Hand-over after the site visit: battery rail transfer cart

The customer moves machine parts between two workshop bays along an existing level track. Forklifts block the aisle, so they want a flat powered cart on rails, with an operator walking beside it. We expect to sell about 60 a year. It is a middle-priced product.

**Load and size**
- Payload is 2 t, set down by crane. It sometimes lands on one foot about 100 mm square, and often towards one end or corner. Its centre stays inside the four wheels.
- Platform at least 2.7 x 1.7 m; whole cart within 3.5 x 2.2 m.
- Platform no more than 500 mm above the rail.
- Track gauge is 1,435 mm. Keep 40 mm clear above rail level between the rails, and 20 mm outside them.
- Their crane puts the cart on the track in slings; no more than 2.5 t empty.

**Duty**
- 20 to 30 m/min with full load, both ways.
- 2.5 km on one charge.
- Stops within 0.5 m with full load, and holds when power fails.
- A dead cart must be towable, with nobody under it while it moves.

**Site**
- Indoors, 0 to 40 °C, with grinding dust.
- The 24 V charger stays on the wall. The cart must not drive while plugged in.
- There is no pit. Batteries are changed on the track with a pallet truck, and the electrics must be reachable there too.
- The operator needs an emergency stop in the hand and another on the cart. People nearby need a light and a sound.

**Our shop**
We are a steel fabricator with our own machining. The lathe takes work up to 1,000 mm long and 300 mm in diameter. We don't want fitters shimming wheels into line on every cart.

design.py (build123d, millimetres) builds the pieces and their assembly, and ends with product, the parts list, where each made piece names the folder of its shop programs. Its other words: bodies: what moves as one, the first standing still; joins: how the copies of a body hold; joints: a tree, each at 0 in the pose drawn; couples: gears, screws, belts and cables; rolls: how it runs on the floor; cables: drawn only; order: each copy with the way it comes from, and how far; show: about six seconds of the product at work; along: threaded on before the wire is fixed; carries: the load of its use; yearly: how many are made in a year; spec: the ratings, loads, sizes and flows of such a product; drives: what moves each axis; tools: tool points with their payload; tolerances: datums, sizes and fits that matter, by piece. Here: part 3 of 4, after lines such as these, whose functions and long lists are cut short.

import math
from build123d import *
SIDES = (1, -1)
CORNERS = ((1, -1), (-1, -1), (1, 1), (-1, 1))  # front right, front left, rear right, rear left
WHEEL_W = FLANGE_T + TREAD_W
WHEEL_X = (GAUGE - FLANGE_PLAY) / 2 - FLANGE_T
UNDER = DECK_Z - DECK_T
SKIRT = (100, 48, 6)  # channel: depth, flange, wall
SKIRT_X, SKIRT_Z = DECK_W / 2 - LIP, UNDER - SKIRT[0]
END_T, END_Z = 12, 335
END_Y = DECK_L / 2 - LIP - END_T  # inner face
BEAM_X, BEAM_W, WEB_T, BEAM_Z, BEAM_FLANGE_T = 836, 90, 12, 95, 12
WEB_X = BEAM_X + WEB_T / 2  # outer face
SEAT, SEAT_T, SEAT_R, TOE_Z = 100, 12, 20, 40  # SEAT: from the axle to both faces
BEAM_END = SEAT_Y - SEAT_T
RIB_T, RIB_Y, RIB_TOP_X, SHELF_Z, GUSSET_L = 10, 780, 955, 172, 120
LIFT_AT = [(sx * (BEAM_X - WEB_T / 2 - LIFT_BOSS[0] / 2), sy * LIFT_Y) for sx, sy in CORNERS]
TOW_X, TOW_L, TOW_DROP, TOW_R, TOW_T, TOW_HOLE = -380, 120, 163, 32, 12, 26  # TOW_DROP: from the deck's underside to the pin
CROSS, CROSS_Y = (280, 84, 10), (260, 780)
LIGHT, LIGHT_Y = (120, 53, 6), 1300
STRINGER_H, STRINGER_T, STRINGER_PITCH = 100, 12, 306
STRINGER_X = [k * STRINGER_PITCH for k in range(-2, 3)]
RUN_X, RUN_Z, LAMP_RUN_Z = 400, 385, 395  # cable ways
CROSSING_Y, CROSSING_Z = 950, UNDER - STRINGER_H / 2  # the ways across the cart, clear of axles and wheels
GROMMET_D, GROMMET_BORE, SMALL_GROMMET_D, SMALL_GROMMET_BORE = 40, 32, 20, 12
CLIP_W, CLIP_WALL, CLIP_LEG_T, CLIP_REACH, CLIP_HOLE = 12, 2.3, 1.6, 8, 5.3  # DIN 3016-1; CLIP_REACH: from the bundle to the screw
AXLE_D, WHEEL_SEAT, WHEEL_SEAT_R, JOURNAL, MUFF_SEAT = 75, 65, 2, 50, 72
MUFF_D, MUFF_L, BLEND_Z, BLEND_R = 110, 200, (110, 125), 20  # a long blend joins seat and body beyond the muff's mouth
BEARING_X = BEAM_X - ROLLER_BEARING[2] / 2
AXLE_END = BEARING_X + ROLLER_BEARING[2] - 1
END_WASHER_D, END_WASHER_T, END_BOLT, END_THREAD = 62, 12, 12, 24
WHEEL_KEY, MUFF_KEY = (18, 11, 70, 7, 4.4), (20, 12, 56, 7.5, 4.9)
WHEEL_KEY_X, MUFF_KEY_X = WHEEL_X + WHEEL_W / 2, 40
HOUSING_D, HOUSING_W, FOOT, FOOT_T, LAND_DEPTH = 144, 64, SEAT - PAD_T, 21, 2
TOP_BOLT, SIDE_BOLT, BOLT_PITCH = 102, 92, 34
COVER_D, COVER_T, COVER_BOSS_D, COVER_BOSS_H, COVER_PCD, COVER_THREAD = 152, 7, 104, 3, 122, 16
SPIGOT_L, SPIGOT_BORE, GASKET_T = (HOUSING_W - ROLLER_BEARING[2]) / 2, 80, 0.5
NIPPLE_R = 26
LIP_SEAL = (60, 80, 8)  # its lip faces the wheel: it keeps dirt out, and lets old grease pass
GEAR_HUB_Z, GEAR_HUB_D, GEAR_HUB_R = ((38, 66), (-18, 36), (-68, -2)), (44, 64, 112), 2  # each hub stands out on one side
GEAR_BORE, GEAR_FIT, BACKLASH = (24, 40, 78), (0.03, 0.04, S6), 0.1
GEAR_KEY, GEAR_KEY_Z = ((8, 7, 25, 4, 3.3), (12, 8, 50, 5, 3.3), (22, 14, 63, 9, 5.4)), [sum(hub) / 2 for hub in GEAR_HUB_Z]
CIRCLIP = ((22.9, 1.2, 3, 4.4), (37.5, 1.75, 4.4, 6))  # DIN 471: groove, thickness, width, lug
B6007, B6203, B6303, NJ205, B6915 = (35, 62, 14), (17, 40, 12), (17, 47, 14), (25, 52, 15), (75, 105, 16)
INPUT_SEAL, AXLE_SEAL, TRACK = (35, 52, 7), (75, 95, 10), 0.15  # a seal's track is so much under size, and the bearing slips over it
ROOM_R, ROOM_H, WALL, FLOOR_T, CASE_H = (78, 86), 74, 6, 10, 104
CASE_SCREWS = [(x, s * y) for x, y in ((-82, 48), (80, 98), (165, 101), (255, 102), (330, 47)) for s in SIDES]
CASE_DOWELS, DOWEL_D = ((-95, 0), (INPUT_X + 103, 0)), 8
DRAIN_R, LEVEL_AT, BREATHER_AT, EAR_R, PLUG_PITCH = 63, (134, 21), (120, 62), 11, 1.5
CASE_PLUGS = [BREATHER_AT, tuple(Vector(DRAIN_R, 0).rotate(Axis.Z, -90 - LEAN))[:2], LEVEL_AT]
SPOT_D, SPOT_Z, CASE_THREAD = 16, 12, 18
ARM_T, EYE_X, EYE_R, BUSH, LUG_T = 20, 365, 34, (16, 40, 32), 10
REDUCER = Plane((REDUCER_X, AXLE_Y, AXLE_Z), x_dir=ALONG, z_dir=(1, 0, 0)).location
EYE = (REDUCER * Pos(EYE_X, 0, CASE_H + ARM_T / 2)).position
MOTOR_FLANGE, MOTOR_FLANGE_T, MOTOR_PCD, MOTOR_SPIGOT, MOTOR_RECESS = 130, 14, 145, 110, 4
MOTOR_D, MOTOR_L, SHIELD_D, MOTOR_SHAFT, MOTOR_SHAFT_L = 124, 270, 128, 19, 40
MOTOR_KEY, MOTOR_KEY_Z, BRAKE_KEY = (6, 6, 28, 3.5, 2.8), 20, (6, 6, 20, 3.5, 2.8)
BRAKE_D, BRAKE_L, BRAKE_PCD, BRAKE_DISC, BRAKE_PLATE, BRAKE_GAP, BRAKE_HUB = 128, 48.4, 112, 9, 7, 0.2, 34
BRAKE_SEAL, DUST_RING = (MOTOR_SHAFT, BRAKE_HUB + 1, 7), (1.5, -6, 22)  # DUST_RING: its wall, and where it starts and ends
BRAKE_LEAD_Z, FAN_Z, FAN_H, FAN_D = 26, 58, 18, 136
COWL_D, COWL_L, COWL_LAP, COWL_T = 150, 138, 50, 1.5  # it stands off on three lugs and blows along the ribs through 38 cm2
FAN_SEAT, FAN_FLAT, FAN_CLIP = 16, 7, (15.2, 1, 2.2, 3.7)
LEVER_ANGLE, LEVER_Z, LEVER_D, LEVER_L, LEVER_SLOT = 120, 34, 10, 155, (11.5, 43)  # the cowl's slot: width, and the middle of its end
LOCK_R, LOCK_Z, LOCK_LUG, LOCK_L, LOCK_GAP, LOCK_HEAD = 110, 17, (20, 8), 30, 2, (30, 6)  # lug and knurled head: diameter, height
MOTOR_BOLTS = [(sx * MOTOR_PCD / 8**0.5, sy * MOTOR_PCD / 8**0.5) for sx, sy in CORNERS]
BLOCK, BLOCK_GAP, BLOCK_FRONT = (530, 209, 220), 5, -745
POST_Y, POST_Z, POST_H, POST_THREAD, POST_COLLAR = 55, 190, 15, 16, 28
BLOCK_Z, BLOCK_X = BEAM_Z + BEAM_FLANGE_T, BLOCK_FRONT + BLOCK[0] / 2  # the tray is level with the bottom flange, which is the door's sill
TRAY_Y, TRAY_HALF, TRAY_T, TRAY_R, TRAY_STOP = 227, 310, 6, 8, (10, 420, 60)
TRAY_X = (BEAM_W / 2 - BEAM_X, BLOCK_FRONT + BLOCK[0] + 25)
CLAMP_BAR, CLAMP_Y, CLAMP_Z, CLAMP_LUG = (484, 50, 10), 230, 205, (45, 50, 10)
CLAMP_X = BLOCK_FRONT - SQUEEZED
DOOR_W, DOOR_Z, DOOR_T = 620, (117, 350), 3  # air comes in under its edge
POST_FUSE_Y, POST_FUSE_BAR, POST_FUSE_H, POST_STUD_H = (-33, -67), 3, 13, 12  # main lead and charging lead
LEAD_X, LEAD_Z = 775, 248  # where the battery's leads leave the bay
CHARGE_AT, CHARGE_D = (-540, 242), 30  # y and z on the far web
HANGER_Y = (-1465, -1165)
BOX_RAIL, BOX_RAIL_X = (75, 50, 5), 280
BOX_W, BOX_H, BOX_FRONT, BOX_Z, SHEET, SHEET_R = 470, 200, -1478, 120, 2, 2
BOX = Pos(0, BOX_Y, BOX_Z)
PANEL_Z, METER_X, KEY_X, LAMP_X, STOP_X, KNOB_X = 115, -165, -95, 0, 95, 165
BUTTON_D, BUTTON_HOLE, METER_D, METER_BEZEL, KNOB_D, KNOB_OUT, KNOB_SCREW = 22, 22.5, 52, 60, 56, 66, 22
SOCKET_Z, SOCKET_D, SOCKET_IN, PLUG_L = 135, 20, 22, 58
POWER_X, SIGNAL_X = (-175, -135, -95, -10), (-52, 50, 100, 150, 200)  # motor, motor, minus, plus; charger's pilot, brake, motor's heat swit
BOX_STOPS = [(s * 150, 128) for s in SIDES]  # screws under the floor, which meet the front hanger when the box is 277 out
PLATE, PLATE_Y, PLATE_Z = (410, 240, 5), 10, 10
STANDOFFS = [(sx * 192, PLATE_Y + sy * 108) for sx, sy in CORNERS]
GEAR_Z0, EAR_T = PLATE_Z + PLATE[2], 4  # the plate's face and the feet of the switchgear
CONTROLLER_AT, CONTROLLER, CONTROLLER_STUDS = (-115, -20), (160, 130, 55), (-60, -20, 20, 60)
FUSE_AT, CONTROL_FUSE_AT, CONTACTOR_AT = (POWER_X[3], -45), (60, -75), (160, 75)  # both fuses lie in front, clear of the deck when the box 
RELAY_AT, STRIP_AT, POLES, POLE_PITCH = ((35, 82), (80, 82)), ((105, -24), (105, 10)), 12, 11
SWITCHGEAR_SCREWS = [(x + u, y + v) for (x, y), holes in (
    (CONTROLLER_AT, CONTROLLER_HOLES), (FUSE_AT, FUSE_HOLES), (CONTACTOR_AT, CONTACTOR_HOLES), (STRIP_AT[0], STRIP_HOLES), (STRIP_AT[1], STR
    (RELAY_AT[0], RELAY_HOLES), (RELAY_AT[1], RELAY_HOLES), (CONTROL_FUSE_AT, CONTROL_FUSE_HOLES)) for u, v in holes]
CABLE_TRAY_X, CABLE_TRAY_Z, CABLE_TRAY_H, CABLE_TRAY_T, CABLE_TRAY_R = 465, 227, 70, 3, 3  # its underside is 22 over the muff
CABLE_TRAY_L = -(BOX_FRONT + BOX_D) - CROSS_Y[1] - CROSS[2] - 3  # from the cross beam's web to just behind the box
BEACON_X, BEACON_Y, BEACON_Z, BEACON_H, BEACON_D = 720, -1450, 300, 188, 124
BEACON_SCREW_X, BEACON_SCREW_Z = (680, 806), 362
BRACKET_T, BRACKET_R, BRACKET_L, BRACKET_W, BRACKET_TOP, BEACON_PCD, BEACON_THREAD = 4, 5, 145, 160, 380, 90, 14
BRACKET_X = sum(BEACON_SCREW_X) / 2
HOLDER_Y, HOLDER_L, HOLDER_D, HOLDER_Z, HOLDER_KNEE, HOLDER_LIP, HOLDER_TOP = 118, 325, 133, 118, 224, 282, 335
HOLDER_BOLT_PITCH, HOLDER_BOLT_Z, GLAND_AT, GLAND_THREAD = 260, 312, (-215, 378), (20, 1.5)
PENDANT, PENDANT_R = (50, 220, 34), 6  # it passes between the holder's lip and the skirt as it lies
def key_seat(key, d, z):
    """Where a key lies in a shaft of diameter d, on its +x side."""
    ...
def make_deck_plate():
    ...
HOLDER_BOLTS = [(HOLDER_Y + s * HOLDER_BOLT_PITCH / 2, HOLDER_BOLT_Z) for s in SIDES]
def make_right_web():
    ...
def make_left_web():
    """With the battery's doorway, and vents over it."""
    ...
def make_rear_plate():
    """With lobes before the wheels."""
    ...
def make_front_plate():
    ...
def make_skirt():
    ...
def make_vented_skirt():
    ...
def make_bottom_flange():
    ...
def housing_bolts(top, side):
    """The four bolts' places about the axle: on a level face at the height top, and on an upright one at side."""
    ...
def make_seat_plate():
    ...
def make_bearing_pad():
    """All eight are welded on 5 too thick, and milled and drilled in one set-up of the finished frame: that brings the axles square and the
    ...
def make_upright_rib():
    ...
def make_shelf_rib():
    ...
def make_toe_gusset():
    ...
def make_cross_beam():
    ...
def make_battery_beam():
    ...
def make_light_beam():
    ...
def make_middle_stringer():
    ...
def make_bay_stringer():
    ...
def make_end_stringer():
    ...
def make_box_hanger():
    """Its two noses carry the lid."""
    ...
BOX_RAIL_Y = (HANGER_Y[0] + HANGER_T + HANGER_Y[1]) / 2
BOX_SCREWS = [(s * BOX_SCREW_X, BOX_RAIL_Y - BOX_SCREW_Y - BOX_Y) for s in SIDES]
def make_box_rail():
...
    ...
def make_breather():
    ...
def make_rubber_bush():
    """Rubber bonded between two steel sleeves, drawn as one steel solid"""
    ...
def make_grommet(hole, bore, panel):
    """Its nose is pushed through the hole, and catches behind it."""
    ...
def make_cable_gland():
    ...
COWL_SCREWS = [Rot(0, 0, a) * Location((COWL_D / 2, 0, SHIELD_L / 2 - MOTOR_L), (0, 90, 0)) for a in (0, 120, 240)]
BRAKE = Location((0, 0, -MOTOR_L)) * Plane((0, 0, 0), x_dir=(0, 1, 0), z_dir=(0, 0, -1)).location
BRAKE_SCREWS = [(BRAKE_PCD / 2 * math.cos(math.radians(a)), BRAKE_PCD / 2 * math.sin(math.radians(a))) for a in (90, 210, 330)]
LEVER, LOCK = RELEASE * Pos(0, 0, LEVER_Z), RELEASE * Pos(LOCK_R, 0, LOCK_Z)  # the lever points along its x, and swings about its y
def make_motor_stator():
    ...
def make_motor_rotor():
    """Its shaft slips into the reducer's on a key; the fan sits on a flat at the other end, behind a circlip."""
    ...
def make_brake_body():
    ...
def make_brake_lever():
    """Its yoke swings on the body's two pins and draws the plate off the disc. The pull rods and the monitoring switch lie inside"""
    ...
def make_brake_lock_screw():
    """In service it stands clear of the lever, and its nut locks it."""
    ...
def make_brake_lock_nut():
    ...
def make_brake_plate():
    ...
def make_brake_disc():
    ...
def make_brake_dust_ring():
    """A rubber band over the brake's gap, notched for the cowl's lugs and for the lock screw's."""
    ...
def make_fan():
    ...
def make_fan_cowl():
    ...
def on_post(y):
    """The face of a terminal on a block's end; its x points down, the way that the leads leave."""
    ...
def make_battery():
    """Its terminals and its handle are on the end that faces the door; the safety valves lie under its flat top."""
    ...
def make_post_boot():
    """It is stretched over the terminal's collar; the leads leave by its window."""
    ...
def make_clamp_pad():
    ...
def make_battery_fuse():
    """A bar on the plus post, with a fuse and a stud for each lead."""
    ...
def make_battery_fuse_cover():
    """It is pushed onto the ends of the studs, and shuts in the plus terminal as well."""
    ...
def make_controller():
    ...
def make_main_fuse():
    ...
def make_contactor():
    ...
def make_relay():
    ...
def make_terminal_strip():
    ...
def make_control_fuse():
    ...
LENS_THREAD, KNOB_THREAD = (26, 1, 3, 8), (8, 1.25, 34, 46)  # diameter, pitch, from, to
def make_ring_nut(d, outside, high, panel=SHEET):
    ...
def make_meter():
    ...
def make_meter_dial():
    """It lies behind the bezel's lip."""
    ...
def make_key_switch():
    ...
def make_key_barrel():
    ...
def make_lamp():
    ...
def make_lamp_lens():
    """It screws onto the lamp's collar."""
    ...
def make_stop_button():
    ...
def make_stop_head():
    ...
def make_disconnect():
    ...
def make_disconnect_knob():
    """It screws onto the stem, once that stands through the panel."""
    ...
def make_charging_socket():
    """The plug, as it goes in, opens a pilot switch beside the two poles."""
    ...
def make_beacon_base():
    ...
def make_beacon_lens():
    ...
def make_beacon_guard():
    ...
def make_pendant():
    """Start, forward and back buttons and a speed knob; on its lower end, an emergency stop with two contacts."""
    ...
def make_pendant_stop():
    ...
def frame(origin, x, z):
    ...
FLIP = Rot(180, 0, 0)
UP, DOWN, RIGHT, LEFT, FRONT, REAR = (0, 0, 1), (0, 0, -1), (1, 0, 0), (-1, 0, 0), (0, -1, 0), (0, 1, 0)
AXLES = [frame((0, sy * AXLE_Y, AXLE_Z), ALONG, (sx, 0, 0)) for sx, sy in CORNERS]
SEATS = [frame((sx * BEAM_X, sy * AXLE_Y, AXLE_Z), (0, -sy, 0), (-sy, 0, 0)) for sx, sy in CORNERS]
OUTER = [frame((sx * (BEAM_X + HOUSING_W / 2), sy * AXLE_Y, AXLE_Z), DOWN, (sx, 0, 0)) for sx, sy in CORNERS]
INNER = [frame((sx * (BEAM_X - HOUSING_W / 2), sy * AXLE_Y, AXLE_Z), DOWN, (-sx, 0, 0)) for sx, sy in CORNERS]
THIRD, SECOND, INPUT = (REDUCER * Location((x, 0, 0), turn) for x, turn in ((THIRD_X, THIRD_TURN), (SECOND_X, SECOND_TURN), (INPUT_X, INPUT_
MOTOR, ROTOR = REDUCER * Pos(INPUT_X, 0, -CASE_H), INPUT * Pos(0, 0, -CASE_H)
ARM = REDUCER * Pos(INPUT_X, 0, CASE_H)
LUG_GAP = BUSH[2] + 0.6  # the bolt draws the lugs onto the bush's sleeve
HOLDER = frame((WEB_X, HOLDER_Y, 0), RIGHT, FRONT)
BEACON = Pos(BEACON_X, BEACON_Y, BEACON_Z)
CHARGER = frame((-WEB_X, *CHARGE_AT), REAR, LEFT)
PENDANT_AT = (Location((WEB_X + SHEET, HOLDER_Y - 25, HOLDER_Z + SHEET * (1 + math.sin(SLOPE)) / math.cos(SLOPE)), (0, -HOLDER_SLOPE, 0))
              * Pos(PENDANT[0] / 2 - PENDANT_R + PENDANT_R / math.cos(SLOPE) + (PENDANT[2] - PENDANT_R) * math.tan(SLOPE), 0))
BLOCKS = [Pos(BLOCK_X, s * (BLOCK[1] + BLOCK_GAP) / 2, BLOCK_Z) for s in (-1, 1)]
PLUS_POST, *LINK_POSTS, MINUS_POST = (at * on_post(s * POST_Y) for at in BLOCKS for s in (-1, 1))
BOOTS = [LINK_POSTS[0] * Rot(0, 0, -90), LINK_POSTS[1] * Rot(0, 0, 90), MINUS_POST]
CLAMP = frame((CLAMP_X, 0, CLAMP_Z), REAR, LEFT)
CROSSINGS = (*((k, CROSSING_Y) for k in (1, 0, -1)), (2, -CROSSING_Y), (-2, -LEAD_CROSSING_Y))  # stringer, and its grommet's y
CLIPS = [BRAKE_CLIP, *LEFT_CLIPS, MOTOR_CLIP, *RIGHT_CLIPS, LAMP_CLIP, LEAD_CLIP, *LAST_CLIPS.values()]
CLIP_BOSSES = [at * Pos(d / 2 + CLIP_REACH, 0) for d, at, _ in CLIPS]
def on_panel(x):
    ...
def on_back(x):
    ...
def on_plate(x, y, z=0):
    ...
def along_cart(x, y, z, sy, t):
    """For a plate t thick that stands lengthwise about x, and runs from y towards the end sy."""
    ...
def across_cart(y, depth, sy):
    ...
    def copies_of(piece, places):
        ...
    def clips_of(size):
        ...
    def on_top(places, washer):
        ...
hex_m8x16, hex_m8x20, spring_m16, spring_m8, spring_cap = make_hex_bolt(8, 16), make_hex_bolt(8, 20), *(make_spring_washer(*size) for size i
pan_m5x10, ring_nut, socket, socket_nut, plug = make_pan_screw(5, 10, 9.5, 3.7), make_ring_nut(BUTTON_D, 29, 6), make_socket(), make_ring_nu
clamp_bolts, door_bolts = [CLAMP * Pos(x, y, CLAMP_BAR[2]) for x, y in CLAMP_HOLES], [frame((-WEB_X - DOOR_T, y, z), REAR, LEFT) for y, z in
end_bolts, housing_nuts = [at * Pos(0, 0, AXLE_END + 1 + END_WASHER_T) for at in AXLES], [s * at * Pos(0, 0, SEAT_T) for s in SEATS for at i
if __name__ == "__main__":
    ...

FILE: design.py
    inner_bolts, outer_bolts = ([at * Pos(x, y, z) for at in covers for x, y in COVER_SCREWS] for covers, z in ((INNER, COVER_T), (OUTER, GASKET_T + COVER_T)))
    case_screws, plugs = [REDUCER * FLIP * Pos(x, y, SPOT_Z) for x, y in CASE_SCREWS], [REDUCER * Pos(x, y, CASE_H) for x, y in CASE_PLUGS]
    arm_screws, motor_screws = [ARM * Pos(x, y, ARM_T) for x, y in MOTOR_BOLTS], [MOTOR * Pos(x, y, -MOTOR_FLANGE_T) * FLIP for x, y in MOTOR_BOLTS]
    posts = [PLUS_POST * Pos(0, 0, POST_FUSE_BAR), *LINK_POSTS, MINUS_POST]
    holder_bolts = [frame((WEB_X + SHEET, y, z), REAR, RIGHT) for y, z in HOLDER_BOLTS]
    beacon_bolts = [frame((x, -END_Y, BEACON_SCREW_Z), RIGHT, FRONT) for x in BEACON_SCREW_X]
    pin = frame(EYE, REAR, RIGHT)

    assembly = Compound(children=[
        Pos(0, 0, UNDER) * make_deck_plate(),  # Deck plate-1
        along_cart(BEAM_X, 0, 0, 1, WEB_T) * make_right_web(),  # Right web-1
        along_cart(-BEAM_X, 0, 0, 1, WEB_T) * make_left_web(),  # Left web-1
        frame((0, -END_Y, 0), RIGHT, FRONT) * make_front_plate(),  # Front plate-1
        frame((0, END_Y, 0), LEFT, REAR) * make_rear_plate(),  # Rear plate-1
        frame((SKIRT_X, 0, UNDER - SKIRT[0] / 2), UP, FRONT) * make_skirt(),  # Skirt-1
        frame((-SKIRT_X, 0, UNDER - SKIRT[0] / 2), UP, REAR) * make_vented_skirt(),  # Vented skirt-1
        *copies_of(make_bottom_flange(), [Pos(s * BEAM_X, 0, BEAM_Z) for s in SIDES]),  # Bottom flange
        *copies_of(make_seat_plate(), SEATS),  # Seat plate
        *copies_of(make_bearing_pad(), [s * at for s in SEATS for at in (frame((-TOP_BOLT, SEAT, 0), RIGHT, FRONT), frame((SEAT, -SIDE_BOLT, 0), REAR, LEFT))]),  # Bearing pad
        *copies_of(make_upright_rib(), [frame((sx * WEB_X, sy * (RIB_Y + RIB_T / 2) + sx * RIB_T / 2, 0), (sx, 0, 0), (0, -sx, 0)) for sx, sy in CORNERS]),  # Upright rib
        *copies_of(make_shelf_rib(), [Pos(sx * (WEB_X + (BEAM_W - WEB_T) / 4), sy * (BEAM_END + RIB_Y + RIB_T) / 2, SHELF_Z) for sx, sy in CORNERS]),  # Shelf rib
        *copies_of(make_toe_gusset(), [along_cart(sx * (BEAM_X + (BEAM_W - RIB_T) / 2), sy * BEAM_END, 0, -sy, RIB_T) for sx, sy in CORNERS]),  # Toe gusset
        *copies_of(make_battery_beam(), [across_cart(CROSS_Y[0], CROSS[0], s) for s in (-1, 1)]),  # Battery beam
        *copies_of(make_cross_beam(), [across_cart(CROSS_Y[1], CROSS[0], s) for s in (-1, 1)]),  # Cross beam
        *copies_of(make_light_beam(), [across_cart(LIGHT_Y, LIGHT[0], s) for s in (-1, 1)]),  # Light beam
        *copies_of(make_middle_stringer(), [along_cart(x, 0, UNDER, 1, STRINGER_T) for x in STRINGER_X]),  # Middle stringer
        *copies_of(make_bay_stringer(), [along_cart(x, s * y, UNDER, s, STRINGER_T) for s in (-1, 1) for y in CROSS_Y for x in STRINGER_X]),  # Bay stringer
        *copies_of(make_end_stringer(), [along_cart(x, s * LIGHT_Y, UNDER, s, STRINGER_T) for s in (-1, 1) for x in STRINGER_X]),  # End stringer
        *copies_of(make_box_hanger(), [frame((0, y, 0), LEFT, REAR) for y in HANGER_Y]),  # Box hanger
        *copies_of(make_box_rail(), [frame((s * BOX_RAIL_X, BOX_RAIL_Y, BOX_Z - BOX_RAIL[2]), (-s, 0, 0), (0, s, 0)) for s in SIDES]),  # Box rail
        *copies_of(make_torque_lug(), [along_cart(EYE.X + s * (LUG_GAP + LUG_T) / 2, EYE.Y, EYE.Z, 1, LUG_T) for s in SIDES]),  # Torque lug
        *copies_of(make_lifting_boss(), [Pos(x, y, UNDER) for x, y in LIFT_AT]),  # Lifting boss
        *copies_of(make_towing_lug(), [along_cart(TOW_X, s * END_Y, UNDER, s, TOW_T) for s in (-1, 1)]),  # Towing lug
        *copies_of(make_clip_boss(), CLIP_BOSSES),  # Clip boss
        Pos(0, -CROSS_Y[1] - CROSS[2] - CABLE_TRAY_L, CABLE_TRAY_Z) * make_cable_tray(),  # Cable tray-1

        *copies_of(make_half_axle(), [AXLES[k] for k in (0, 1, 3)]),  # Half axle
        AXLES[2] * make_drive_half_axle(),  # Drive half axle-1
        *copies_of(make_axle_muff(), [at * Pos(0, 0, -MUFF_L / 2) for at in AXLES[::2]]),  # Axle muff
        *copies_of(make_key(MUFF_KEY), [at * key_seat(MUFF_KEY, MUFF_SEAT, MUFF_KEY_X).location for at in AXLES]),  # Muff key
        *copies_of(make_wheel(), [at * Pos(0, 0, WHEEL_X) for at in AXLES]),  # Wheel
        *copies_of(make_key(WHEEL_KEY), [at * key_seat(WHEEL_KEY, WHEEL_SEAT, WHEEL_KEY_X).location for at in AXLES]),  # Wheel key
        *copies_of(make_seal_spacer(), [at * Pos(0, 0, WHEEL_X + WHEEL_W) for at in AXLES]),  # Seal spacer
        *copies_of(make_wheel_bearing_inner_ring(), [at * Pos(0, 0, BEARING_X) for at in AXLES]),  # Wheel bearing inner ring
        *copies_of(make_wheel_bearing_outer_ring(), [at * Pos(0, 0, BEARING_X) for at in AXLES]),  # Wheel bearing outer ring
        *copies_of(make_end_washer(), [at * Pos(0, 0, AXLE_END + 1) for at in AXLES]),  # End washer
        *copies_of(make_spring_washer(*SPRING_M12), end_bolts),  # End bolt washer
        *copies_of(make_hex_bolt(END_BOLT, 35), on_top(end_bolts, SPRING_M12)),  # End bolt
        *copies_of(make_bearing_housing(), SEATS),  # Bearing housing
        *copies_of(make_inner_cover(), INNER),  # Inner cover
        *copies_of(make_shaft_seal(*LIP_SEAL), [at * Pos(0, 0, COVER_T - 4 - LIP_SEAL[2]) for at in INNER]),  # Housing seal
        *copies_of(make_cover_gasket(), OUTER),  # Cover gasket
        *copies_of(make_outer_cover(), [at * Pos(0, 0, GASKET_T) for at in OUTER]),  # Outer cover
        *copies_of(spring_m8, inner_bolts),  # Inner cover washer
        *copies_of(hex_m8x20, on_top(inner_bolts, SPRING_M8)),  # Inner cover bolt
        *copies_of(spring_m8, outer_bolts),  # Outer cover washer
        *copies_of(hex_m8x20, on_top(outer_bolts, SPRING_M8)),  # Outer cover bolt
        *copies_of(make_grease_nipple(), [at * Pos(NIPPLE_R, 0, GASKET_T + COVER_T + COVER_BOSS_H) for at in OUTER]),  # Grease nipple
        *copies_of(make_hex_bolt(16, 65), [s * at * Pos(0, 0, -FOOT_T) * FLIP for s in SEATS for at in housing_bolts(FOOT, FOOT)]),  # Housing bolt
        *copies_of(spring_m16, housing_nuts),  # Housing washer
        *copies_of(make_nut(16), on_top(housing_nuts, SPRING_M16)),  # Housing nut

        REDUCER * make_arm_case(),  # Arm case-1
        REDUCER * FLIP * make_motor_case(),  # Motor case-1
        *copies_of(make_dowel(), [REDUCER * Pos(x, y, -12) for x, y in CASE_DOWELS]),  # Case dowel
        *copies_of(spring_cap, case_screws),  # Case washer
        *copies_of(make_socket_screw(8, 25, 13, 8, 0.7), on_top(case_screws, SPRING_CAP)),  # Case screw
        *copies_of(make_washer(*PLUG_RING), plugs),  # Plug ring
        *copies_of(make_breather(), on_top(plugs[:1], PLUG_RING)),  # Breather
        *copies_of(make_oil_plug(), on_top(plugs[1:], PLUG_RING)),  # Oil plug
        INPUT * make_input_shaft(),  # Input shaft-1
        SECOND * make_second_shaft(),  # Second shaft-1
        THIRD * make_third_shaft(),  # Third shaft-1
        SECOND * make_first_gear(),  # First gear-1
        THIRD * make_second_gear(),  # Second gear-1
        REDUCER * make_axle_gear(),  # Axle gear-1
        REDUCER * Pos(0, 0, -ROOM_H) * make_gear_spacer(),  # Gear spacer-1
        SECOND * key_seat(GEAR_KEY[0], GEAR_BORE[0], GEAR_KEY_Z[0]).location * make_key(GEAR_KEY[0]),  # First gear key-1
        THIRD * key_seat(GEAR_KEY[1], GEAR_BORE[1], GEAR_KEY_Z[1]).location * make_key(GEAR_KEY[1]),  # Second gear key-1
        REDUCER * key_seat(GEAR_KEY[2], GEAR_BORE[2], GEAR_KEY_Z[2]).location * make_key(GEAR_KEY[2]),  # Axle gear key-1
        SECOND * Pos(0, 0, GEAR_HUB_Z[0][1]) * make_circlip(*CIRCLIP[0]),  # First circlip-1
        THIRD * Pos(0, 0, GEAR_HUB_Z[1][1]) * make_circlip(*CIRCLIP[1]),  # Second circlip-1
        *copies_of(make_inner_ring(B6303), [at * Pos(0, 0, ROOM_H) for at in (SECOND * FLIP, SECOND)]),  # Bearing 6303 inner ring
        *copies_of(make_outer_ring(B6303), [at * Pos(0, 0, ROOM_H) for at in (SECOND * FLIP, SECOND)]),  # Bearing 6303 outer ring
        *copies_of(make_nj_inner_ring(), [at * Pos(0, 0, ROOM_H) for at in (THIRD * FLIP, THIRD)]),  # Bearing NJ205 inner ring
        *copies_of(make_nj_outer_ring(), [at * Pos(0, 0, ROOM_H) for at in (THIRD * FLIP, THIRD)]),  # Bearing NJ205 outer ring
        INPUT * Pos(0, 0, ROOM_H) * make_inner_ring(B6203),  # Bearing 6203 inner ring-1
        INPUT * Pos(0, 0, ROOM_H) * make_outer_ring(B6203),  # Bearing 6203 outer ring-1

        INPUT * FLIP * Pos(0, 0, ROOM_H) * make_inner_ring(B6007),  # Bearing 6007 inner ring-1
        INPUT * FLIP * Pos(0, 0, ROOM_H) * make_outer_ring(B6007),  # Bearing 6007 outer ring-1
        *copies_of(make_inner_ring(B6915), [at * Pos(0, 0, ROOM_H) for at in (REDUCER * FLIP, REDUCER)]),  # Bearing 6915 inner ring
        *copies_of(make_outer_ring(B6915), [at * Pos(0, 0, ROOM_H) for at in (REDUCER * FLIP, REDUCER)]),  # Bearing 6915 outer ring
        MOTOR * Pos(0, 0, MOTOR_RECESS) * make_shaft_seal(*INPUT_SEAL),  # Input seal-1
        REDUCER * Pos(0, 0, -CASE_H) * make_shaft_seal(*AXLE_SEAL),  # Inner axle seal-1
        REDUCER * Pos(0, 0, CASE_H) * FLIP * make_shaft_seal(*AXLE_SEAL),  # Outer axle seal-1
        ARM * make_torque_arm(),  # Torque arm-1
        *copies_of(spring_cap, arm_screws),  # Arm washer
        *copies_of(make_socket_screw(8, 35, 13, 8, 0.7), on_top(arm_screws, SPRING_CAP)),  # Arm screw
        pin * make_rubber_bush(),  # Rubber bush-1
        pin * Pos(0, 0, LUG_GAP / 2 + LUG_T) * make_hex_bolt(16, 80),  # Torque bolt-1
        pin * FLIP * Pos(0, 0, LUG_GAP / 2 + LUG_T) * make_nut(16, locking=True),  # Torque nut-1

        MOTOR * make_motor_stator(),  # Motor stator-1
        ROTOR * make_motor_rotor(),  # Motor rotor-1
        ROTOR * key_seat(MOTOR_KEY, MOTOR_SHAFT, MOTOR_KEY_Z).location * make_key(MOTOR_KEY),  # Motor key-1
        *copies_of(spring_cap, motor_screws),  # Motor washer
        *copies_of(make_socket_screw(8, 30, 13, 8, 0.7), on_top(motor_screws, SPRING_CAP)),  # Motor screw
        ROTOR * key_seat(BRAKE_KEY, MOTOR_SHAFT, -MOTOR_L - BRAKE_KEY[2] / 2).location * make_key(BRAKE_KEY),  # Brake key-1
        MOTOR * BRAKE * make_brake_body(),  # Brake body-1
        MOTOR * BRAKE * make_brake_plate(),  # Brake plate-1
        ROTOR * BRAKE * make_brake_disc(),  # Brake disc-1
        MOTOR * BRAKE * make_brake_dust_ring(),  # Brake dust ring-1
        MOTOR * BRAKE * Pos(0, 0, BRAKE_L - 0.8 - BRAKE_SEAL[2]) * make_shaft_seal(*BRAKE_SEAL),  # Brake seal-1
        *copies_of(make_socket_screw(6, 60, 10, 6, 0.5), [MOTOR * BRAKE * Pos(x, y, BRAKE_L) for x, y in BRAKE_SCREWS]),  # Brake screw
        ROTOR * BRAKE * Pos(0, 0, FAN_Z) * make_fan(),  # Fan-1
        ROTOR * BRAKE * Pos(0, 0, FAN_Z + FAN_H) * make_circlip(*FAN_CLIP),  # Fan circlip-1
        MOTOR * BRAKE * make_fan_cowl(),  # Fan cowl-1
        *copies_of(make_pan_screw(4, 8, 8, 3.1), [MOTOR * at * Pos(0, 0, COWL_T) for at in COWL_SCREWS]),  # Cowl screw
        MOTOR * BRAKE * LEVER * make_brake_lever(),  # Brake lever-1
        MOTOR * BRAKE * LOCK * Pos(0, 0, LEVER_Z - LEVER_D / 2 - LOCK_GAP - LOCK_L - LOCK_Z) * FLIP * make_brake_lock_screw(),  # Brake lock screw-1
        MOTOR * BRAKE * LOCK * FLIP * make_brake_lock_nut(),  # Brake lock nut-1

        frame((sum(TRAY_X) / 2, 0, 0), REAR, RIGHT) * make_battery_tray(),  # Battery tray-1
        Pos(BLOCK_FRONT + BLOCK[0] + TRAY_STOP[0] / 2, 0, BLOCK_Z) * make_tray_stop(),  # Tray stop-1
        *copies_of(make_clamp_lug(), [frame((CLAMP_X + CLAMP_LUG[2] / 2, s * CLAMP_LUG_Y, CLAMP_Z), (0, s, 0), LEFT) for s in (-1, 1)]),  # Clamp lug
        *copies_of(make_battery(), BLOCKS),  # Battery
        PLUS_POST * make_battery_fuse(),  # Battery fuse-1
        PLUS_POST * make_battery_fuse_cover(),  # Battery fuse cover-1
        *copies_of(spring_m8, posts),  # Post washer
        *copies_of(hex_m8x16, on_top(posts, SPRING_M8)),  # Post bolt
        *copies_of(make_post_boot(), BOOTS),  # Post boot
        CLAMP * make_clamp_bar(),  # Clamp bar-1
        CLAMP * make_clamp_pad(),  # Clamp pad-1
        *copies_of(spring_m8, clamp_bolts),  # Clamp washer
        *copies_of(make_hex_bolt(8, 25), on_top(clamp_bolts, SPRING_M8)),  # Clamp bolt
        along_cart(-WEB_X - DOOR_T / 2, 0, 0, 1, DOOR_T) * make_battery_door(),  # Battery door-1
        *copies_of(spring_m8, door_bolts),  # Door washer
        *copies_of(hex_m8x16, on_top(door_bolts, SPRING_M8)),  # Door bolt
        CHARGER * make_charging_socket(),  # Charging socket-1
        CHARGER * make_ring_nut(CHARGE_D, 42, 8, WEB_T),  # Charging socket nut-1

        BOX * make_control_box(),  # Control box-1
        BOX * frame((0, 0, 0), RIGHT, FRONT) * make_box_lid(),  # Box lid-1
        *copies_of(make_clinch_nut(6, 8.7, 11, 4), [BOX * Pos(x, y, SHEET) for x, y in BOX_SCREWS + BOX_STOPS]),  # Box nut
        *copies_of(make_hex_bolt(6, 12), [BOX * Pos(x, y, -BOX_RAIL[2]) * FLIP for x, y in BOX_SCREWS]),  # Box bolt
        *copies_of(make_socket_screw(6, 8, 10, 6, 0.5), [BOX * Pos(x, y) * FLIP for x, y in BOX_STOPS]),  # Box stop screw
        *copies_of(make_washer(5, 7.1, PLATE_Z), [BOX * Pos(x, y) for x, y in STANDOFFS]),  # Standoff
        BOX * Pos(0, 0, PLATE_Z) * make_mounting_plate(),  # Mounting plate-1
        *copies_of(pan_m5x10, [on_plate(x, y) for x, y in STANDOFFS]),  # Plate screw
        on_plate(*CONTROLLER_AT) * make_controller(),  # Motor controller-1
        on_plate(*FUSE_AT) * make_main_fuse(),  # Main fuse-1
        on_plate(*CONTACTOR_AT) * make_contactor(),  # Main contactor-1
        *copies_of(make_terminal_strip(), [on_plate(x, y) for x, y in STRIP_AT]),  # Terminal strip
        *copies_of(make_relay(), [on_plate(x, y) for x, y in RELAY_AT]),  # Relay
        on_plate(*CONTROL_FUSE_AT) * make_control_fuse(),  # Control fuse-1
        *copies_of(pan_m5x10, [on_plate(x, y, EAR_T) for x, y in SWITCHGEAR_SCREWS]),  # Switchgear screw
        on_panel(METER_X) * make_meter(),  # Charge meter-1
        on_panel(METER_X) * make_meter_dial(),  # Charge meter dial-1
        on_panel(METER_X) * make_ring_nut(METER_D, 62, 8),  # Charge meter nut-1
        on_panel(KEY_X) * make_key_switch(),  # Key switch-1
        on_panel(KEY_X) * make_key_barrel(),  # Key switch barrel-1
        on_panel(KEY_X) * ring_nut,  # Key switch nut-1
        on_panel(LAMP_X) * make_lamp(),  # Power lamp-1
        on_panel(LAMP_X) * make_lamp_lens(),  # Power lamp lens-1
        on_panel(LAMP_X) * ring_nut,  # Power lamp nut-1
        on_panel(STOP_X) * make_stop_button(),  # Emergency stop-1
        on_panel(STOP_X) * make_stop_head(),  # Emergency stop head-1
        on_panel(STOP_X) * ring_nut,  # Emergency stop nut-1
        on_panel(KNOB_X) * make_disconnect(),  # Disconnect-1
        on_panel(KNOB_X) * make_disconnect_knob(),  # Disconnect knob-1
        *copies_of(make_pan_screw(5, 12, 9.5, 3.7), [on_panel(KNOB_X) * Pos(0, s * KNOB_SCREW) for s in SIDES]),  # Disconnect screw
        *copies_of(socket, map(on_back, POWER_X)),  # Power socket
        *copies_of(socket_nut, map(on_back, POWER_X)),  # Power socket nut
        *copies_of(plug, map(on_back, POWER_X)),  # Power plug
        *copies_of(socket, map(on_back, SIGNAL_X)),  # Signal socket
        *copies_of(socket_nut, map(on_back, SIGNAL_X)),  # Signal socket nut
        *copies_of(plug, map(on_back, SIGNAL_X)),  # Signal plug

        frame((BRACKET_X, -END_Y, 0), REAR, RIGHT) * make_beacon_bracket(),  # Beacon bracket-1
        *copies_of(make_socket_screw(6, 25, 10.5, 3.3, -2.6), [at * Pos(0, 0, END_T) for at in beacon_bolts]),  # Bracket screw
        *copies_of(make_nut(6, locking=True), [at * Pos(0, 0, -BRACKET_T) * FLIP for at in beacon_bolts]),  # Bracket nut
        BEACON * make_beacon_base(),  # Beacon base-1
        BEACON * make_beacon_lens(),  # Beacon lens-1
        BEACON * make_beacon_guard(),  # Beacon guard-1
        *copies_of(make_pan_screw(5, 16, 9.5, 3.7), [BEACON * Pos(0, s * BEACON_PCD / 2, BRACKET_T) for s in SIDES]),  # Beacon screw
        HOLDER * make_holder(),  # Holder-1
        *copies_of(make_holder_end(), [HOLDER * Pos(0, 0, s * (HOLDER_L - SHEET) / 2 - SHEET / 2) for s in SIDES]),  # Holder end
        *copies_of(spring_m8, holder_bolts),  # Holder washer
        *copies_of(hex_m8x16, on_top(holder_bolts, SPRING_M8)),  # Holder bolt
        PENDANT_AT * make_pendant(),  # Pendant-1
        PENDANT_AT * frame((0, -PENDANT[1] / 2, PENDANT[2] / 2), RIGHT, FRONT) * make_pendant_stop(),  # Pendant stop-1
        frame((WEB_X, *GLAND_AT), REAR, RIGHT) * make_cable_gland(),  # Cable gland-1
        *copies_of(make_grommet(GROMMET_D, GROMMET_BORE, CROSS[2]), [frame((sx * RUN_X, s * y, RUN_Z), RIGHT, (0, s, 0)) for s in (-1, 1) for y in CROSS_Y for sx in SIDES]),  # Grommet
        frame((-LEAD_X, -CROSS_Y[0], LEAD_Z), RIGHT, FRONT) * make_grommet(GROMMET_D, GROMMET_BORE, CROSS[2]),  # Lead grommet-1
        frame((BEACON_X, -LIGHT_Y, LAMP_RUN_Z), RIGHT, FRONT) * make_grommet(SMALL_GROMMET_D, SMALL_GROMMET_BORE, LIGHT[2]),  # Small grommet-1
        *copies_of(make_grommet(GROMMET_D, GROMMET_BORE, STRINGER_T),
                   [frame((k * STRINGER_PITCH + STRINGER_T / 2, y, CROSSING_Z), UP, LEFT) for k, y in CROSSINGS]),  # Stringer grommet
        *clips_of(6),  # Cable clip 6
        *clips_of(12),  # Cable clip 12
        *clips_of(16),  # Cable clip 16
        *clips_of(18),  # Cable clip 18
        *clips_of(25),  # Cable clip 25
        *copies_of(make_pan_screw(5, 12, 9.5, 3.7), [at * Pos(0, 0, CLIP_LEG_T) for at in CLIP_BOSSES]),  # Clip screw
    ])


# ---------------------------------------------------------------- pieces

S235, DC01, C45, GEAR_STEEL = "mild steel S235", "steel DC01", "steel C45", "case-hardening steel 16MnCr5"
YELLOW, BLUE, BLACK, GREY, RED = "#e0c21a paint", "#1f8fd0 paint", "#1c1c1c paint", "#d9d9d2 paint", "#c8281e plastic"
DARK = "black plastic"


def made(material, finish, *names, **more):
    return {name: {"folder": name.lower().replace(" ", "_"), "material": material, "finish": finish, **more} for name in names}


def standard(size, *names):
    return {name: {"bought": size} for name in names}


def unit(sold_as, *parts):
    """Each part is (name, material, finish, grams, threads ...)."""
    return {name: {"bought": sold_as, "material": material, "finish": finish, "grams": grams, **({"threads": threads} if threads else {})}
            for name, material, finish, grams, *threads in parts}


def thread(male, d, pitch, start, end, at=Location()):
    return {"male": male, "d": d, "pitch": pitch, "from": list((at * Pos(0, 0, start)).position), "to": list((at * Pos(0, 0, end)).position)}


def bearing(name, sold_as, *grams):
    return unit(sold_as, *((f"{name} {which} ring", "bearing steel 100Cr6", "steel", g) for which, g in zip(("inner", "outer"), grams)))


def bought_key(name, key):
    return unit(f"parallel key DIN6885 A {key[0]} x {key[1]} x {key[2]}, steel C45", (name, C45, "steel", round(0.0074 * math.prod(key[:3]))))


def bought_seal(name, size, grams):
    return unit(f"rotary shaft seal {size[0]} x {size[1]} x {size[2]}, type A, nbr", (name, "rubber NBR", "black rubber", grams))


def lock_washers(d, norm, size, grams, *names):
    return unit(f"spring lock washer M{d}, {norm}, {size[0]} x {size[1]} x {size[2]}", *((name, "spring steel", "zinc steel", grams) for name in names))


def bought_clip(d, grams):
    return unit(f"rubber-lined steel clip DIN 3016-1, {d} x {CLIP_W}, M5", (f"Cable clip {d}", DC01, "zinc steel", grams))


def bought_circlip(name, shaft, size, grams):
    groove, t, *_ = size
    return {name: {"bought": f"shaft circlip DIN 471 {shaft} x {t}, groove {groove} x {t + 0.1:g}", "material": "spring steel", "finish": "blackened steel",
                   "grams": grams, "flexible": True}}


BARREL, BARREL_NUT = thread(True, BUTTON_D, 1.5, 0, -20), thread(False, BUTTON_D, 1.5, -SHEET, -SHEET - 6)


def plug_and_socket(name, rating):
    return {**unit(f"keyed panel socket M20, {rating}", (f"{name} socket", "brass C360", "nickel", 30, thread(True, SOCKET_D, 1, 0, -12), thread(True, SOCKET_D, 1, 14, 3)),
                   (f"{name} socket nut", "brass C360", "nickel", 9, thread(False, SOCKET_D, 1, -SHEET, -SHEET - 5))),
            **unit(f"keyed cable plug M20 with cord grip, {rating}", (f"{name} plug", "PA6", DARK, 45, thread(False, SOCKET_D, 1, 5, 14)))}


PIECES = {
    **made(S235, YELLOW, "Deck plate", "Right web", "Left web", "Front plate", "Rear plate", "Skirt", "Vented skirt", "Bottom flange", "Seat plate", "Bearing pad", "Upright rib",
           "Shelf rib", "Toe gusset", "Battery beam", "Cross beam", "Light beam", "Middle stringer", "Bay stringer", "End stringer", "Box hanger", "Box rail",
           "Box lid", "Torque lug", "Lifting boss", "Towing lug", "Battery tray", "Tray stop", "Clamp lug", "Clamp bar", "Battery door", "Beacon bracket", "Cable tray", "Clip boss"),
    **made(C45, "blackened steel", "Half axle", "Drive half axle", "Axle muff", "End washer"),
    **made(C45, "steel", "Seal spacer", "Gear spacer"),
    **made("alloy steel 42CrMo4", "#8e2a1e paint", "Wheel"),
    **made("cast steel", BLACK, "Bearing housing"),
    **made(S235, BLACK, "Inner cover", "Outer cover"),
    **made("card", "card", "Cover gasket"),
    **made("cast iron", BLUE, "Arm case", "Motor case"),
    **made(GEAR_STEEL, "steel", "Input shaft", "Second shaft", "Third shaft", "First gear", "Second gear", "Axle gear"),
    **made(S235, BLUE, "Torque arm"),
    **made(DC01, GREY, "Control box"),
    **made(S235, "zinc steel", "Mounting plate"),
    **made(DC01, BLUE, "Holder", "Holder end"),

    # Screws of M6 and under that have no lock nut go in with thread-locker, which is not drawn
    **standard("ISO4017 M16x65", "Housing bolt"), **standard("ISO4017 M12x35", "End bolt"), **standard("ISO4017 M16x80", "Torque bolt"),
    **standard("ISO4032 M16", "Housing nut"), **standard("ISO7040 M16", "Torque nut"),
    **standard("ISO4017 M8x20", "Inner cover bolt", "Outer cover bolt"), **standard("ISO4017 M8x16", "Holder bolt", "Post bolt", "Door bolt"), **standard("ISO4017 M8x25", "Clamp bolt"),
    **standard("ISO4762 M8x25", "Case screw"), **standard("ISO4762 M8x30", "Motor screw"), **standard("ISO4762 M8x35", "Arm screw"), **standard("ISO2338 8x24", "Case dowel"),
    **standard("ISO4762 M6x60", "Brake screw"), **standard("ISO4017 M6x12", "Box bolt"), **standard("ISO4762 M6x8", "Box stop screw"), **standard("CLINCH M6", "Box nut"),
    **standard("ISO7380 M6x25", "Bracket screw"), **standard("ISO7040 M6", "Bracket nut"),
    **standard("ISO7045 M5x10", "Plate screw", "Switchgear screw"),
    **standard("ISO7045 M5x12", "Disconnect screw", "Clip screw"), **standard("ISO7045 M5x16", "Beacon screw"),
    **standard("STANDOFF M5x10", "Standoff"), **standard("ISO7045 M4x8", "Cowl screw"),
    **bearing("Bearing 6203", "ball bearing 6203, 17 x 40 x 12", 30, 35),
    **bearing("Bearing 6303", "ball bearing 6303, 17 x 47 x 14", 52, 63),
    **bearing("Bearing NJ205", "cylindrical roller bearing NJ 205 E, 25 x 52 x 15", 38, 102),
    **bearing("Wheel bearing", "spherical roller bearing 22210 E, 50 x 90 x 23", 390, 210),
    **bearing("Bearing 6007", "ball bearing 6007, 35 x 62 x 14", 50, 105),
    **bearing("Bearing 6915", "ball bearing 6915, 75 x 105 x 16", 130, 230),
    **bought_key("Wheel key", WHEEL_KEY), **bought_key("Muff key", MUFF_KEY), **bought_key("Motor key", MOTOR_KEY), **bought_key("Brake key", BRAKE_KEY),
    **bought_key("First gear key", GEAR_KEY[0]), **bought_key("Second gear key", GEAR_KEY[1]), **bought_key("Axle gear key", GEAR_KEY[2]),
    **bought_circlip("First circlip", GEAR_BORE[0], CIRCLIP[0], 1.8), **bought_circlip("Second circlip", GEAR_BORE[1], CIRCLIP[1], 6),
    **bought_circlip("Fan circlip", FAN_SEAT, FAN_CLIP, 0.7),
    **bought_seal("Housing seal", LIP_SEAL, 39), **bought_seal("Inner axle seal", AXLE_SEAL, 55), **bought_seal("Outer axle seal", AXLE_SEAL, 55), **bought_seal("Input seal", INPUT_SEAL, 17),
    **bought_seal("Brake seal", BRAKE_SEAL, 10),
    **lock_washers(16, "DIN 127 B", SPRING_M16, 10, "Housing washer"), **lock_washers(END_BOLT, "DIN 127 B", SPRING_M12, 4, "End bolt washer"),
    **lock_washers(8, "DIN 127 B", SPRING_M8, 2, "Inner cover washer", "Outer cover washer", "Holder washer", "Post washer", "Clamp washer", "Door washer"),
    **lock_washers(8, "DIN 7980, square section", SPRING_CAP, 1, "Case washer", "Arm washer", "Motor washer"),
    **unit("straight grease nipple M6 x 1, 7 across flats", ("Grease nipple", S235, "zinc steel", 3, thread(True, 6, 1, 0, -5.5))),
    **unit("flat sealing ring DIN 7603 12 x 16 x 1.5, copper, for M12", ("Plug ring", "copper", "copper", 1)),
    **unit("screw plug DIN908 M12x1.5, steel, hexagon socket 6", ("Oil plug", S235, "zinc steel", 14, thread(True, 12, PLUG_PITCH, 0, -12))),
    **unit("breather plug M12x1.5, brass, 17 across flats", ("Breather", "brass C360", "brass", 25, thread(True, 12, PLUG_PITCH, 0, -12))),
    **unit("self-adhesive EPDM sponge strip 50 x 12, 420 long", ("Clamp pad", "foam", "black rubber", 37)),
    **unit("steel-sleeved rubber torque arm bush 16 x 40 x 32", ("Rubber bush", S235, "blackened steel", 120)),
    **unit("cable gland M20 x 1.5, cable 7 to 13 mm, nylon, IP68", ("Cable gland", "PA6", DARK, 12, thread(True, *GLAND_THREAD, 0, -9))),
    **unit("rubber grommet 40 x 32, groove 10", ("Grommet", "rubber", "black rubber", 12)),
    **unit("rubber cable grommet 40 x 32, groove 10", ("Lead grommet", "rubber", "black rubber", 12)),
    **unit("rubber grommet 40 x 32, groove 12", ("Stringer grommet", "rubber", "black rubber", 13)),
    **unit("rubber grommet 20 x 12, groove 6", ("Small grommet", "rubber", "black rubber", 4)),
    **bought_clip(6, 5), **bought_clip(12, 7), **bought_clip(16, 9), **bought_clip(18, 10), **bought_clip(25, 12),

    **unit("permanent-magnet DC motor 24 V 1000 W 1500 rpm, 130 flange, shaft 19 x 40, rear shaft for a brake, thermal cut-out 130 C",
           ("Motor stator", S235, BLUE, 10500, *(thread(False, 6, 1, 0, -15, BRAKE * Pos(x, y)) for x, y in BRAKE_SCREWS), *(thread(False, 4, 0.7, 0, -9, at) for at in COWL_SCREWS)),
           ("Motor rotor", C45, "steel", 6000)),
    **unit("spring-applied brake 16 N m, 24 V, bore 19, 128 x 48.4, adjustable, with lockable hand release, its monitoring switch 1 NC, suppressor, dust ring, and a 35 H8 seat for a shaft seal",
           ("Brake body", S235, "blackened steel", 1760, thread(False, 8, 1.25, 0, LOCK_LUG[1], LOCK)), ("Brake plate", S235, "steel", 626), ("Brake disc", S235, "steel", 255),
           ("Brake lever", S235, "zinc steel", 190), ("Brake lock screw", S235, "zinc steel", 44, thread(True, 8, 1.25, 0, -LOCK_L)),
           ("Brake lock nut", S235, "zinc steel", 30, thread(False, 8, 1.25, 0, LOCK_HEAD[1])),
           ("Brake dust ring", "rubber EPDM", "black rubber", 20)),
    **unit("motor cooling impeller 136, bore 16 with a flat", ("Fan", "PP", DARK, 50)),
    **unit("pressed steel motor cowl 150 x 138 with grille", ("Fan cowl", DC01, BLUE, 900)),
    **unit("sealed lead-acid deep-cycle battery 12 V 180 Ah, size 4D, 530 x 209 x 220, M8 front terminals",
           ("Battery", "PP", "dark grey plastic", 55000, *(thread(False, 8, 1.25, 0, -POST_THREAD, on_post(s * POST_Y)) for s in SIDES))),
    **unit("terminal fuse block for an M8 terminal, with fuses of 100 A and 40 A, 58 V, and insulating cover", ("Battery fuse", "copper", "tin", 160), ("Battery fuse cover", "PVC", RED, 35)),
    **unit("insulating boot for an M8 battery terminal", ("Post boot", "rubber EPDM", "black rubber", 9)),
    **unit("charging socket M30, 2 poles, 24 V 40 A, with pilot switch 1 NC and cap", ("Charging socket", "PA6", DARK, 80, thread(True, CHARGE_D, 1.5, 0, -28)),
           ("Charging socket nut", "PA6", DARK, 6, thread(False, CHARGE_D, 1.5, -WEB_T, -WEB_T - 8))),
    **unit("reversing DC motor controller 24 V 150 A with ramp, current limit, 3 s stall trip, low-voltage cut-off and run output", ("Motor controller", "aluminium A380", "aluminium", 1300)),
    **unit("slow ANL fuse 80 A 32 V in its holder", ("Main fuse", "PA6", DARK, 140)),
    **unit("DC contactor 200 A, coil 24 V with suppressor", ("Main contactor", "PA6", DARK, 480)),
    **unit("relay 24 V, 2 changeover contacts 10 A, on a screw base", ("Relay", "PC", "grey plastic", 90)),
    **unit("barrier terminal strip, 12 poles, 25 A", ("Terminal strip", "PA6", DARK, 110)),
    **unit("blade fuse 5 A 32 V in its holder", ("Control fuse", "PA6", DARK, 25)),
    **unit("battery charge meter 24 V, round 52", ("Charge meter", "ABS", DARK, 70, thread(True, METER_D, 1.5, 0, -20)), ("Charge meter dial", "acrylic", "light grey plastic", 5),
           ("Charge meter nut", "ABS", DARK, 8, thread(False, METER_D, 1.5, -SHEET, -SHEET - 8))),
    **unit("key switch 22 mm, 1 NO, 24 V 10 A", ("Key switch", "zinc", "chrome", 45, BARREL), ("Key switch barrel", "zinc", DARK, 12), ("Key switch nut", "PA6", DARK, 3, BARREL_NUT)),
    **unit("LED pilot lamp 22 mm, red, 24 V 0.5 W", ("Power lamp", "PA6", DARK, 18, BARREL, thread(True, *LENS_THREAD)),
           ("Power lamp lens", "PC", RED, 5, thread(False, *LENS_THREAD)), ("Power lamp nut", "PA6", DARK, 3, BARREL_NUT)),
    **unit("emergency stop button 22 mm, twist release, 1 NC, 24 V 10 A", ("Emergency stop", "zinc", "chrome", 50, BARREL), ("Emergency stop head", "PA6", RED, 18),
           ("Emergency stop nut", "PA6", DARK, 3, BARREL_NUT)),
    **unit("battery disconnect switch 250 A 48 V, push off, pull on", ("Disconnect", "PA6", DARK, 480, thread(True, *KNOB_THREAD),
           *(thread(False, 5, 0.8, -SHEET, -SHEET - 11, Pos(0, s * KNOB_SCREW)) for s in SIDES)), ("Disconnect knob", "PA6", RED, 45, thread(False, *KNOB_THREAD))),
    **plug_and_socket("Power", "1 pole, 125 A"), **plug_and_socket("Signal", "9 poles, 5 A"),
    **unit("caged warning beacon with sounder, red, 24 V 10 W", ("Beacon base", "ABS", "grey plastic", 380, *(thread(False, 5, 0.8, 0, -BEACON_THREAD, Pos(0, s * BEACON_PCD / 2)) for s in SIDES)),
           ("Beacon lens", "PC", RED, 130), ("Beacon guard", S235, "zinc steel", 190)),
    **unit("pendant station 24 V: start, hold-to-run forward and back, speed knob, emergency stop 2 NC", ("Pendant", "ABS", "#e8b410 plastic", 300), ("Pendant stop", "ABS", RED, 15)),
}


# ---------------------------------------------------------------- bodies and joins

def named(piece, *numbers):
    return [f"{piece}-{n}" for n in numbers]


def first(*pieces):
    return [f"{piece}-1" for piece in pieces]


def up_to(piece, count):
    return named(piece, *range(1, count + 1))


def nth(piece, n, size):
    """The nth set of so many copies."""
    return named(piece, *range(size * (n - 1) + 1, size * n + 1))


def joined(how, ones, others):
    return [[a, b, how] for a in ones for b in others]


def paired(how, ones, others):
    return [[a, b, how] for a, b in zip(ones, others)]


HALVES = {1: "Half axle-1", 2: "Half axle-2", 3: "Drive half axle-1", 4: "Half axle-3"}
WEBS, SKIRTS, END_PLATES = first("Right web", "Left web"), first("Skirt", "Vented skirt"), first("Front plate", "Rear plate")
CLIP_NAMES = [f"Cable clip {d}-{[clip[0] for clip in CLIPS[:n]].count(d)}" for n, (d, *_) in enumerate(CLIPS, 1)]
CLIP_WALLS = [*named("Bay stringer", 18, 17, 12), "Middle stringer-2", *named("Bay stringer", 2, 18, 19, 14), "Middle stringer-4", *named("Bay stringer", 4, 10),
              "Battery beam-1", *named("Cross beam", 1, 1)]
BOSSES, CLIP_SCREWS = (up_to(f"Clip {piece}", len(CLIPS)) for piece in ("boss", "screw"))
BEAMS = up_to("Battery beam", 2) + up_to("Cross beam", 2) + up_to("Light beam", 2)


def wheelset(axle):
    corners = (2 * axle - 1, 2 * axle)
    return [f"Axle muff-{axle}", *(HALVES[n] for n in corners),
            *(f"{piece}-{n}" for n in corners for piece in ("Muff key", "Wheel", "Wheel key", "Seal spacer", "Wheel bearing inner ring", "End washer", "End bolt washer", "End bolt"))]


BODIES = {
    "frame": ["Deck plate-1"],
    "idle axle": wheelset(1),
    "drive axle": wheelset(2) + first("Axle gear", "Axle gear key", "Gear spacer") + up_to("Bearing 6915 inner ring", 2),
    "third shaft": first("Third shaft", "Second gear", "Second gear key", "Second circlip") + up_to("Bearing NJ205 inner ring", 2),
    "second shaft": first("Second shaft", "First gear", "First gear key", "First circlip") + up_to("Bearing 6303 inner ring", 2),
    "motor shaft": first("Input shaft", "Motor rotor", "Motor key", "Brake key", "Brake disc", "Fan", "Fan circlip", "Bearing 6007 inner ring", "Bearing 6203 inner ring"),
}

# MAG fillet welds
WELDS = [
    *joined("weld", ["Deck plate-1"], WEBS + END_PLATES + BEAMS + SKIRTS + up_to("Middle stringer", 5) + up_to("Bay stringer", 20) + up_to("End stringer", 10)
            + up_to("Box hanger", 2) + up_to("Torque lug", 2) + up_to("Lifting boss", 4) + up_to("Towing lug", 2)),
    *paired("weld", END_PLATES, up_to("Towing lug", 2)),
    *joined("weld", WEBS, BEAMS + END_PLATES), *joined("weld", SKIRTS, END_PLATES), *paired("weld", WEBS, up_to("Bottom flange", 2)),
    *joined("weld", up_to("Battery beam", 2), up_to("Middle stringer", 5)),
    *(weld for n in (1, 2) for weld in (
        *joined("weld", [f"Battery beam-{n}", f"Cross beam-{n}"], nth("Bay stringer", 2 * n - 1, 5)),
        *joined("weld", [f"Cross beam-{n}", f"Light beam-{n}"], nth("Bay stringer", 2 * n, 5)),
        *joined("weld", [f"Light beam-{n}", END_PLATES[n - 1]], nth("End stringer", n, 5)))),
    *(weld for n in HALVES for weld in (
        *joined("weld", [WEBS[1 - n % 2]], [f"Seat plate-{n}", f"Upright rib-{n}", f"Shelf rib-{n}", f"Lifting boss-{n}"]),
        *joined("weld", [f"Bottom flange-{2 - n % 2}"], [f"Seat plate-{n}", f"Upright rib-{n}", f"Toe gusset-{n}"]),
        *joined("weld", [f"Seat plate-{n}"], [*nth("Bearing pad", n, 2), f"Toe gusset-{n}", f"Shelf rib-{n}"]),
        [SKIRTS[1 - n % 2], f"Upright rib-{n}", "weld"])),
    *joined("weld", up_to("Box hanger", 2), up_to("Box rail", 2) + ["Box lid-1"]),
    *joined("weld", ["Box hanger-1"], named("End stringer", 2, 4)), *joined("weld", ["Box hanger-2"], named("Bay stringer", 7, 9)),
    *joined("weld", ["Battery tray-1"], up_to("Battery beam", 2) + ["Bottom flange-2", "Tray stop-1"]), *paired("weld", up_to("Battery beam", 2), up_to("Clamp lug", 2)),
    *joined("weld", ["Holder-1"], up_to("Holder end", 2)),
    *paired("weld", CLIP_WALLS, BOSSES), ["Cross beam-1", "Cable tray-1", "weld"],
]

PRESS_FITS = [
    *paired("press", HALVES.values(), up_to("Wheel", 4)), *paired("press", HALVES.values(), named("Axle muff", 1, 1, 2, 2)),
    *paired("press", HALVES.values(), up_to("Wheel bearing inner ring", 4)), *paired("press", up_to("Inner cover", 4), up_to("Housing seal", 4)),
    *joined("press", [HALVES[3]], ["Axle gear-1", *up_to("Bearing 6915 inner ring", 2)]),
    *joined("press", ["Third shaft-1"], ["Second gear-1", *up_to("Bearing NJ205 inner ring", 2)]),
    *joined("press", ["Second shaft-1"], ["First gear-1", *up_to("Bearing 6303 inner ring", 2)]),
    *joined("press", ["Input shaft-1"], first("Bearing 6007 inner ring", "Bearing 6203 inner ring")),
    *joined("press", ["Arm case-1"], ["Outer axle seal-1", *up_to("Case dowel", 2)]),  # the dowels are m6 in H7, drawn at 8
    *joined("press", ["Motor case-1"], first("Inner axle seal", "Input seal")),
    *joined("press", ["Brake body-1"], first("Brake dust ring", "Brake seal")),
    ["Torque arm-1", "Rubber bush-1", "press"], ["Battery fuse-1", "Battery fuse cover-1", "press"], *paired("press", named("Battery", 1, 2, 2), up_to("Post boot", 3)),
    *joined("press", ["Control box-1"], up_to("Box nut", 4) + up_to("Standoff", 4)),  # clinched into the sheet
]


# ---------------------------------------------------------------- order of assembly

def put(copies, way=None, travel=700):
    return {"put": copies, **({"from": list(way), "travel": travel} if way else {})}


def put_by(copies, *moves):
    """Each move is (way, length), from the place outward."""
    return {"put": copies, "path": [list(Vector(way) * length) for way, length in moves]}


def group(name, *steps):
    return {"group": name, "steps": list(steps)}

def locked(name, fastener, way, travel, n=1, count=4):
    """The nth set of lock washers, and then their bolts or screws."""
    return [put(nth(f"{name} {piece}", n, count), way, travel) for piece in ("washer", fastener)]


def rings(name, *numbers):
    return [f"{name} {ring} ring-{n}" for n in numbers for ring in ("inner", "outer")]


def way_of(place, way=UP):
    """Where a direction of a piece points in the cart."""
    return tuple((place * Pos(way)).position - place.position)


def facing(copies, face):
    """Of one copy for each clip, those whose boss stands out that way."""
    return [copy for copy, at in zip(copies, CLIP_BOSSES) if Vector(way_of(at)) == Vector(face)]


ENDS, OUTWARD = {1: FRONT, 2: REAR}, {n: (sx, 0, 0) for n, (sx, _) in enumerate(CORNERS, 1)}
CORNER_END = {n: ENDS[(n + 1) // 2] for n in HALVES}
INWARD = {n: tuple(-Vector(way)) for n, way in OUTWARD.items()}

WELD_FRAME = [
    put(["Deck plate-1"]), put(WEBS, DOWN), put(up_to("Lifting boss", 4), DOWN), put(up_to("Battery beam", 2), DOWN), put(up_to("Middle stringer", 5), DOWN),
    *(step for n, end in ENDS.items() for step in (
        put_by(nth("Bay stringer", 2 * n - 1, 5), (end, 100), (DOWN, 600)), put([f"Cross beam-{n}"], DOWN),
        put_by(nth("Bay stringer", 2 * n, 5), (end, 100), (DOWN, 600)), put([f"Light beam-{n}"], DOWN),
        put(nth("End stringer", n, 5), end), put([END_PLATES[n - 1]], end))),
    put(up_to("Bottom flange", 2), DOWN), put(up_to("Seat plate", 4), DOWN), put(up_to("Toe gusset", 4), DOWN),
    *(step for n in (1, 2) for step in (put(named("Upright rib", n, n + 2), OUTWARD[n]), put(named("Shelf rib", n, n + 2), OUTWARD[n]), put([SKIRTS[n - 1]], OUTWARD[n]))),
    put(up_to("Bearing pad", 8), DOWN), put(up_to("Torque lug", 2), DOWN), put(up_to("Towing lug", 2), DOWN), put(up_to("Clamp lug", 2), DOWN),
    *(put_by(facing(BOSSES, face), (face, 80), (DOWN, 450)) for face in (LEFT, RIGHT, FRONT)), put_by(["Cable tray-1"], (FRONT, 100), (DOWN, 450)),
    group("tray", put(["Battery tray-1"]), put(["Tray stop-1"], UP, 100)), put(["@tray"], DOWN),
    group("box cradle", put(["Box hanger-1"]), put(up_to("Box rail", 2), REAR, 60), put(["Box hanger-2"], REAR, 60), put(["Box lid-1"], FRONT, 400)), put(["@box cradle"], DOWN),
]


def gear_on_shaft(name, gear, place, size):
    return group(name.lower(), put(first(name)), put(first(f"{gear} gear key"), way_of(place, RIGHT), 60), put(first(f"{gear} gear"), RIGHT, 120), put(first(f"{gear} circlip"), RIGHT, 120),
                 put(rings(f"Bearing {size}", 1), LEFT, 60), put(rings(f"Bearing {size}", 2), RIGHT, 60))
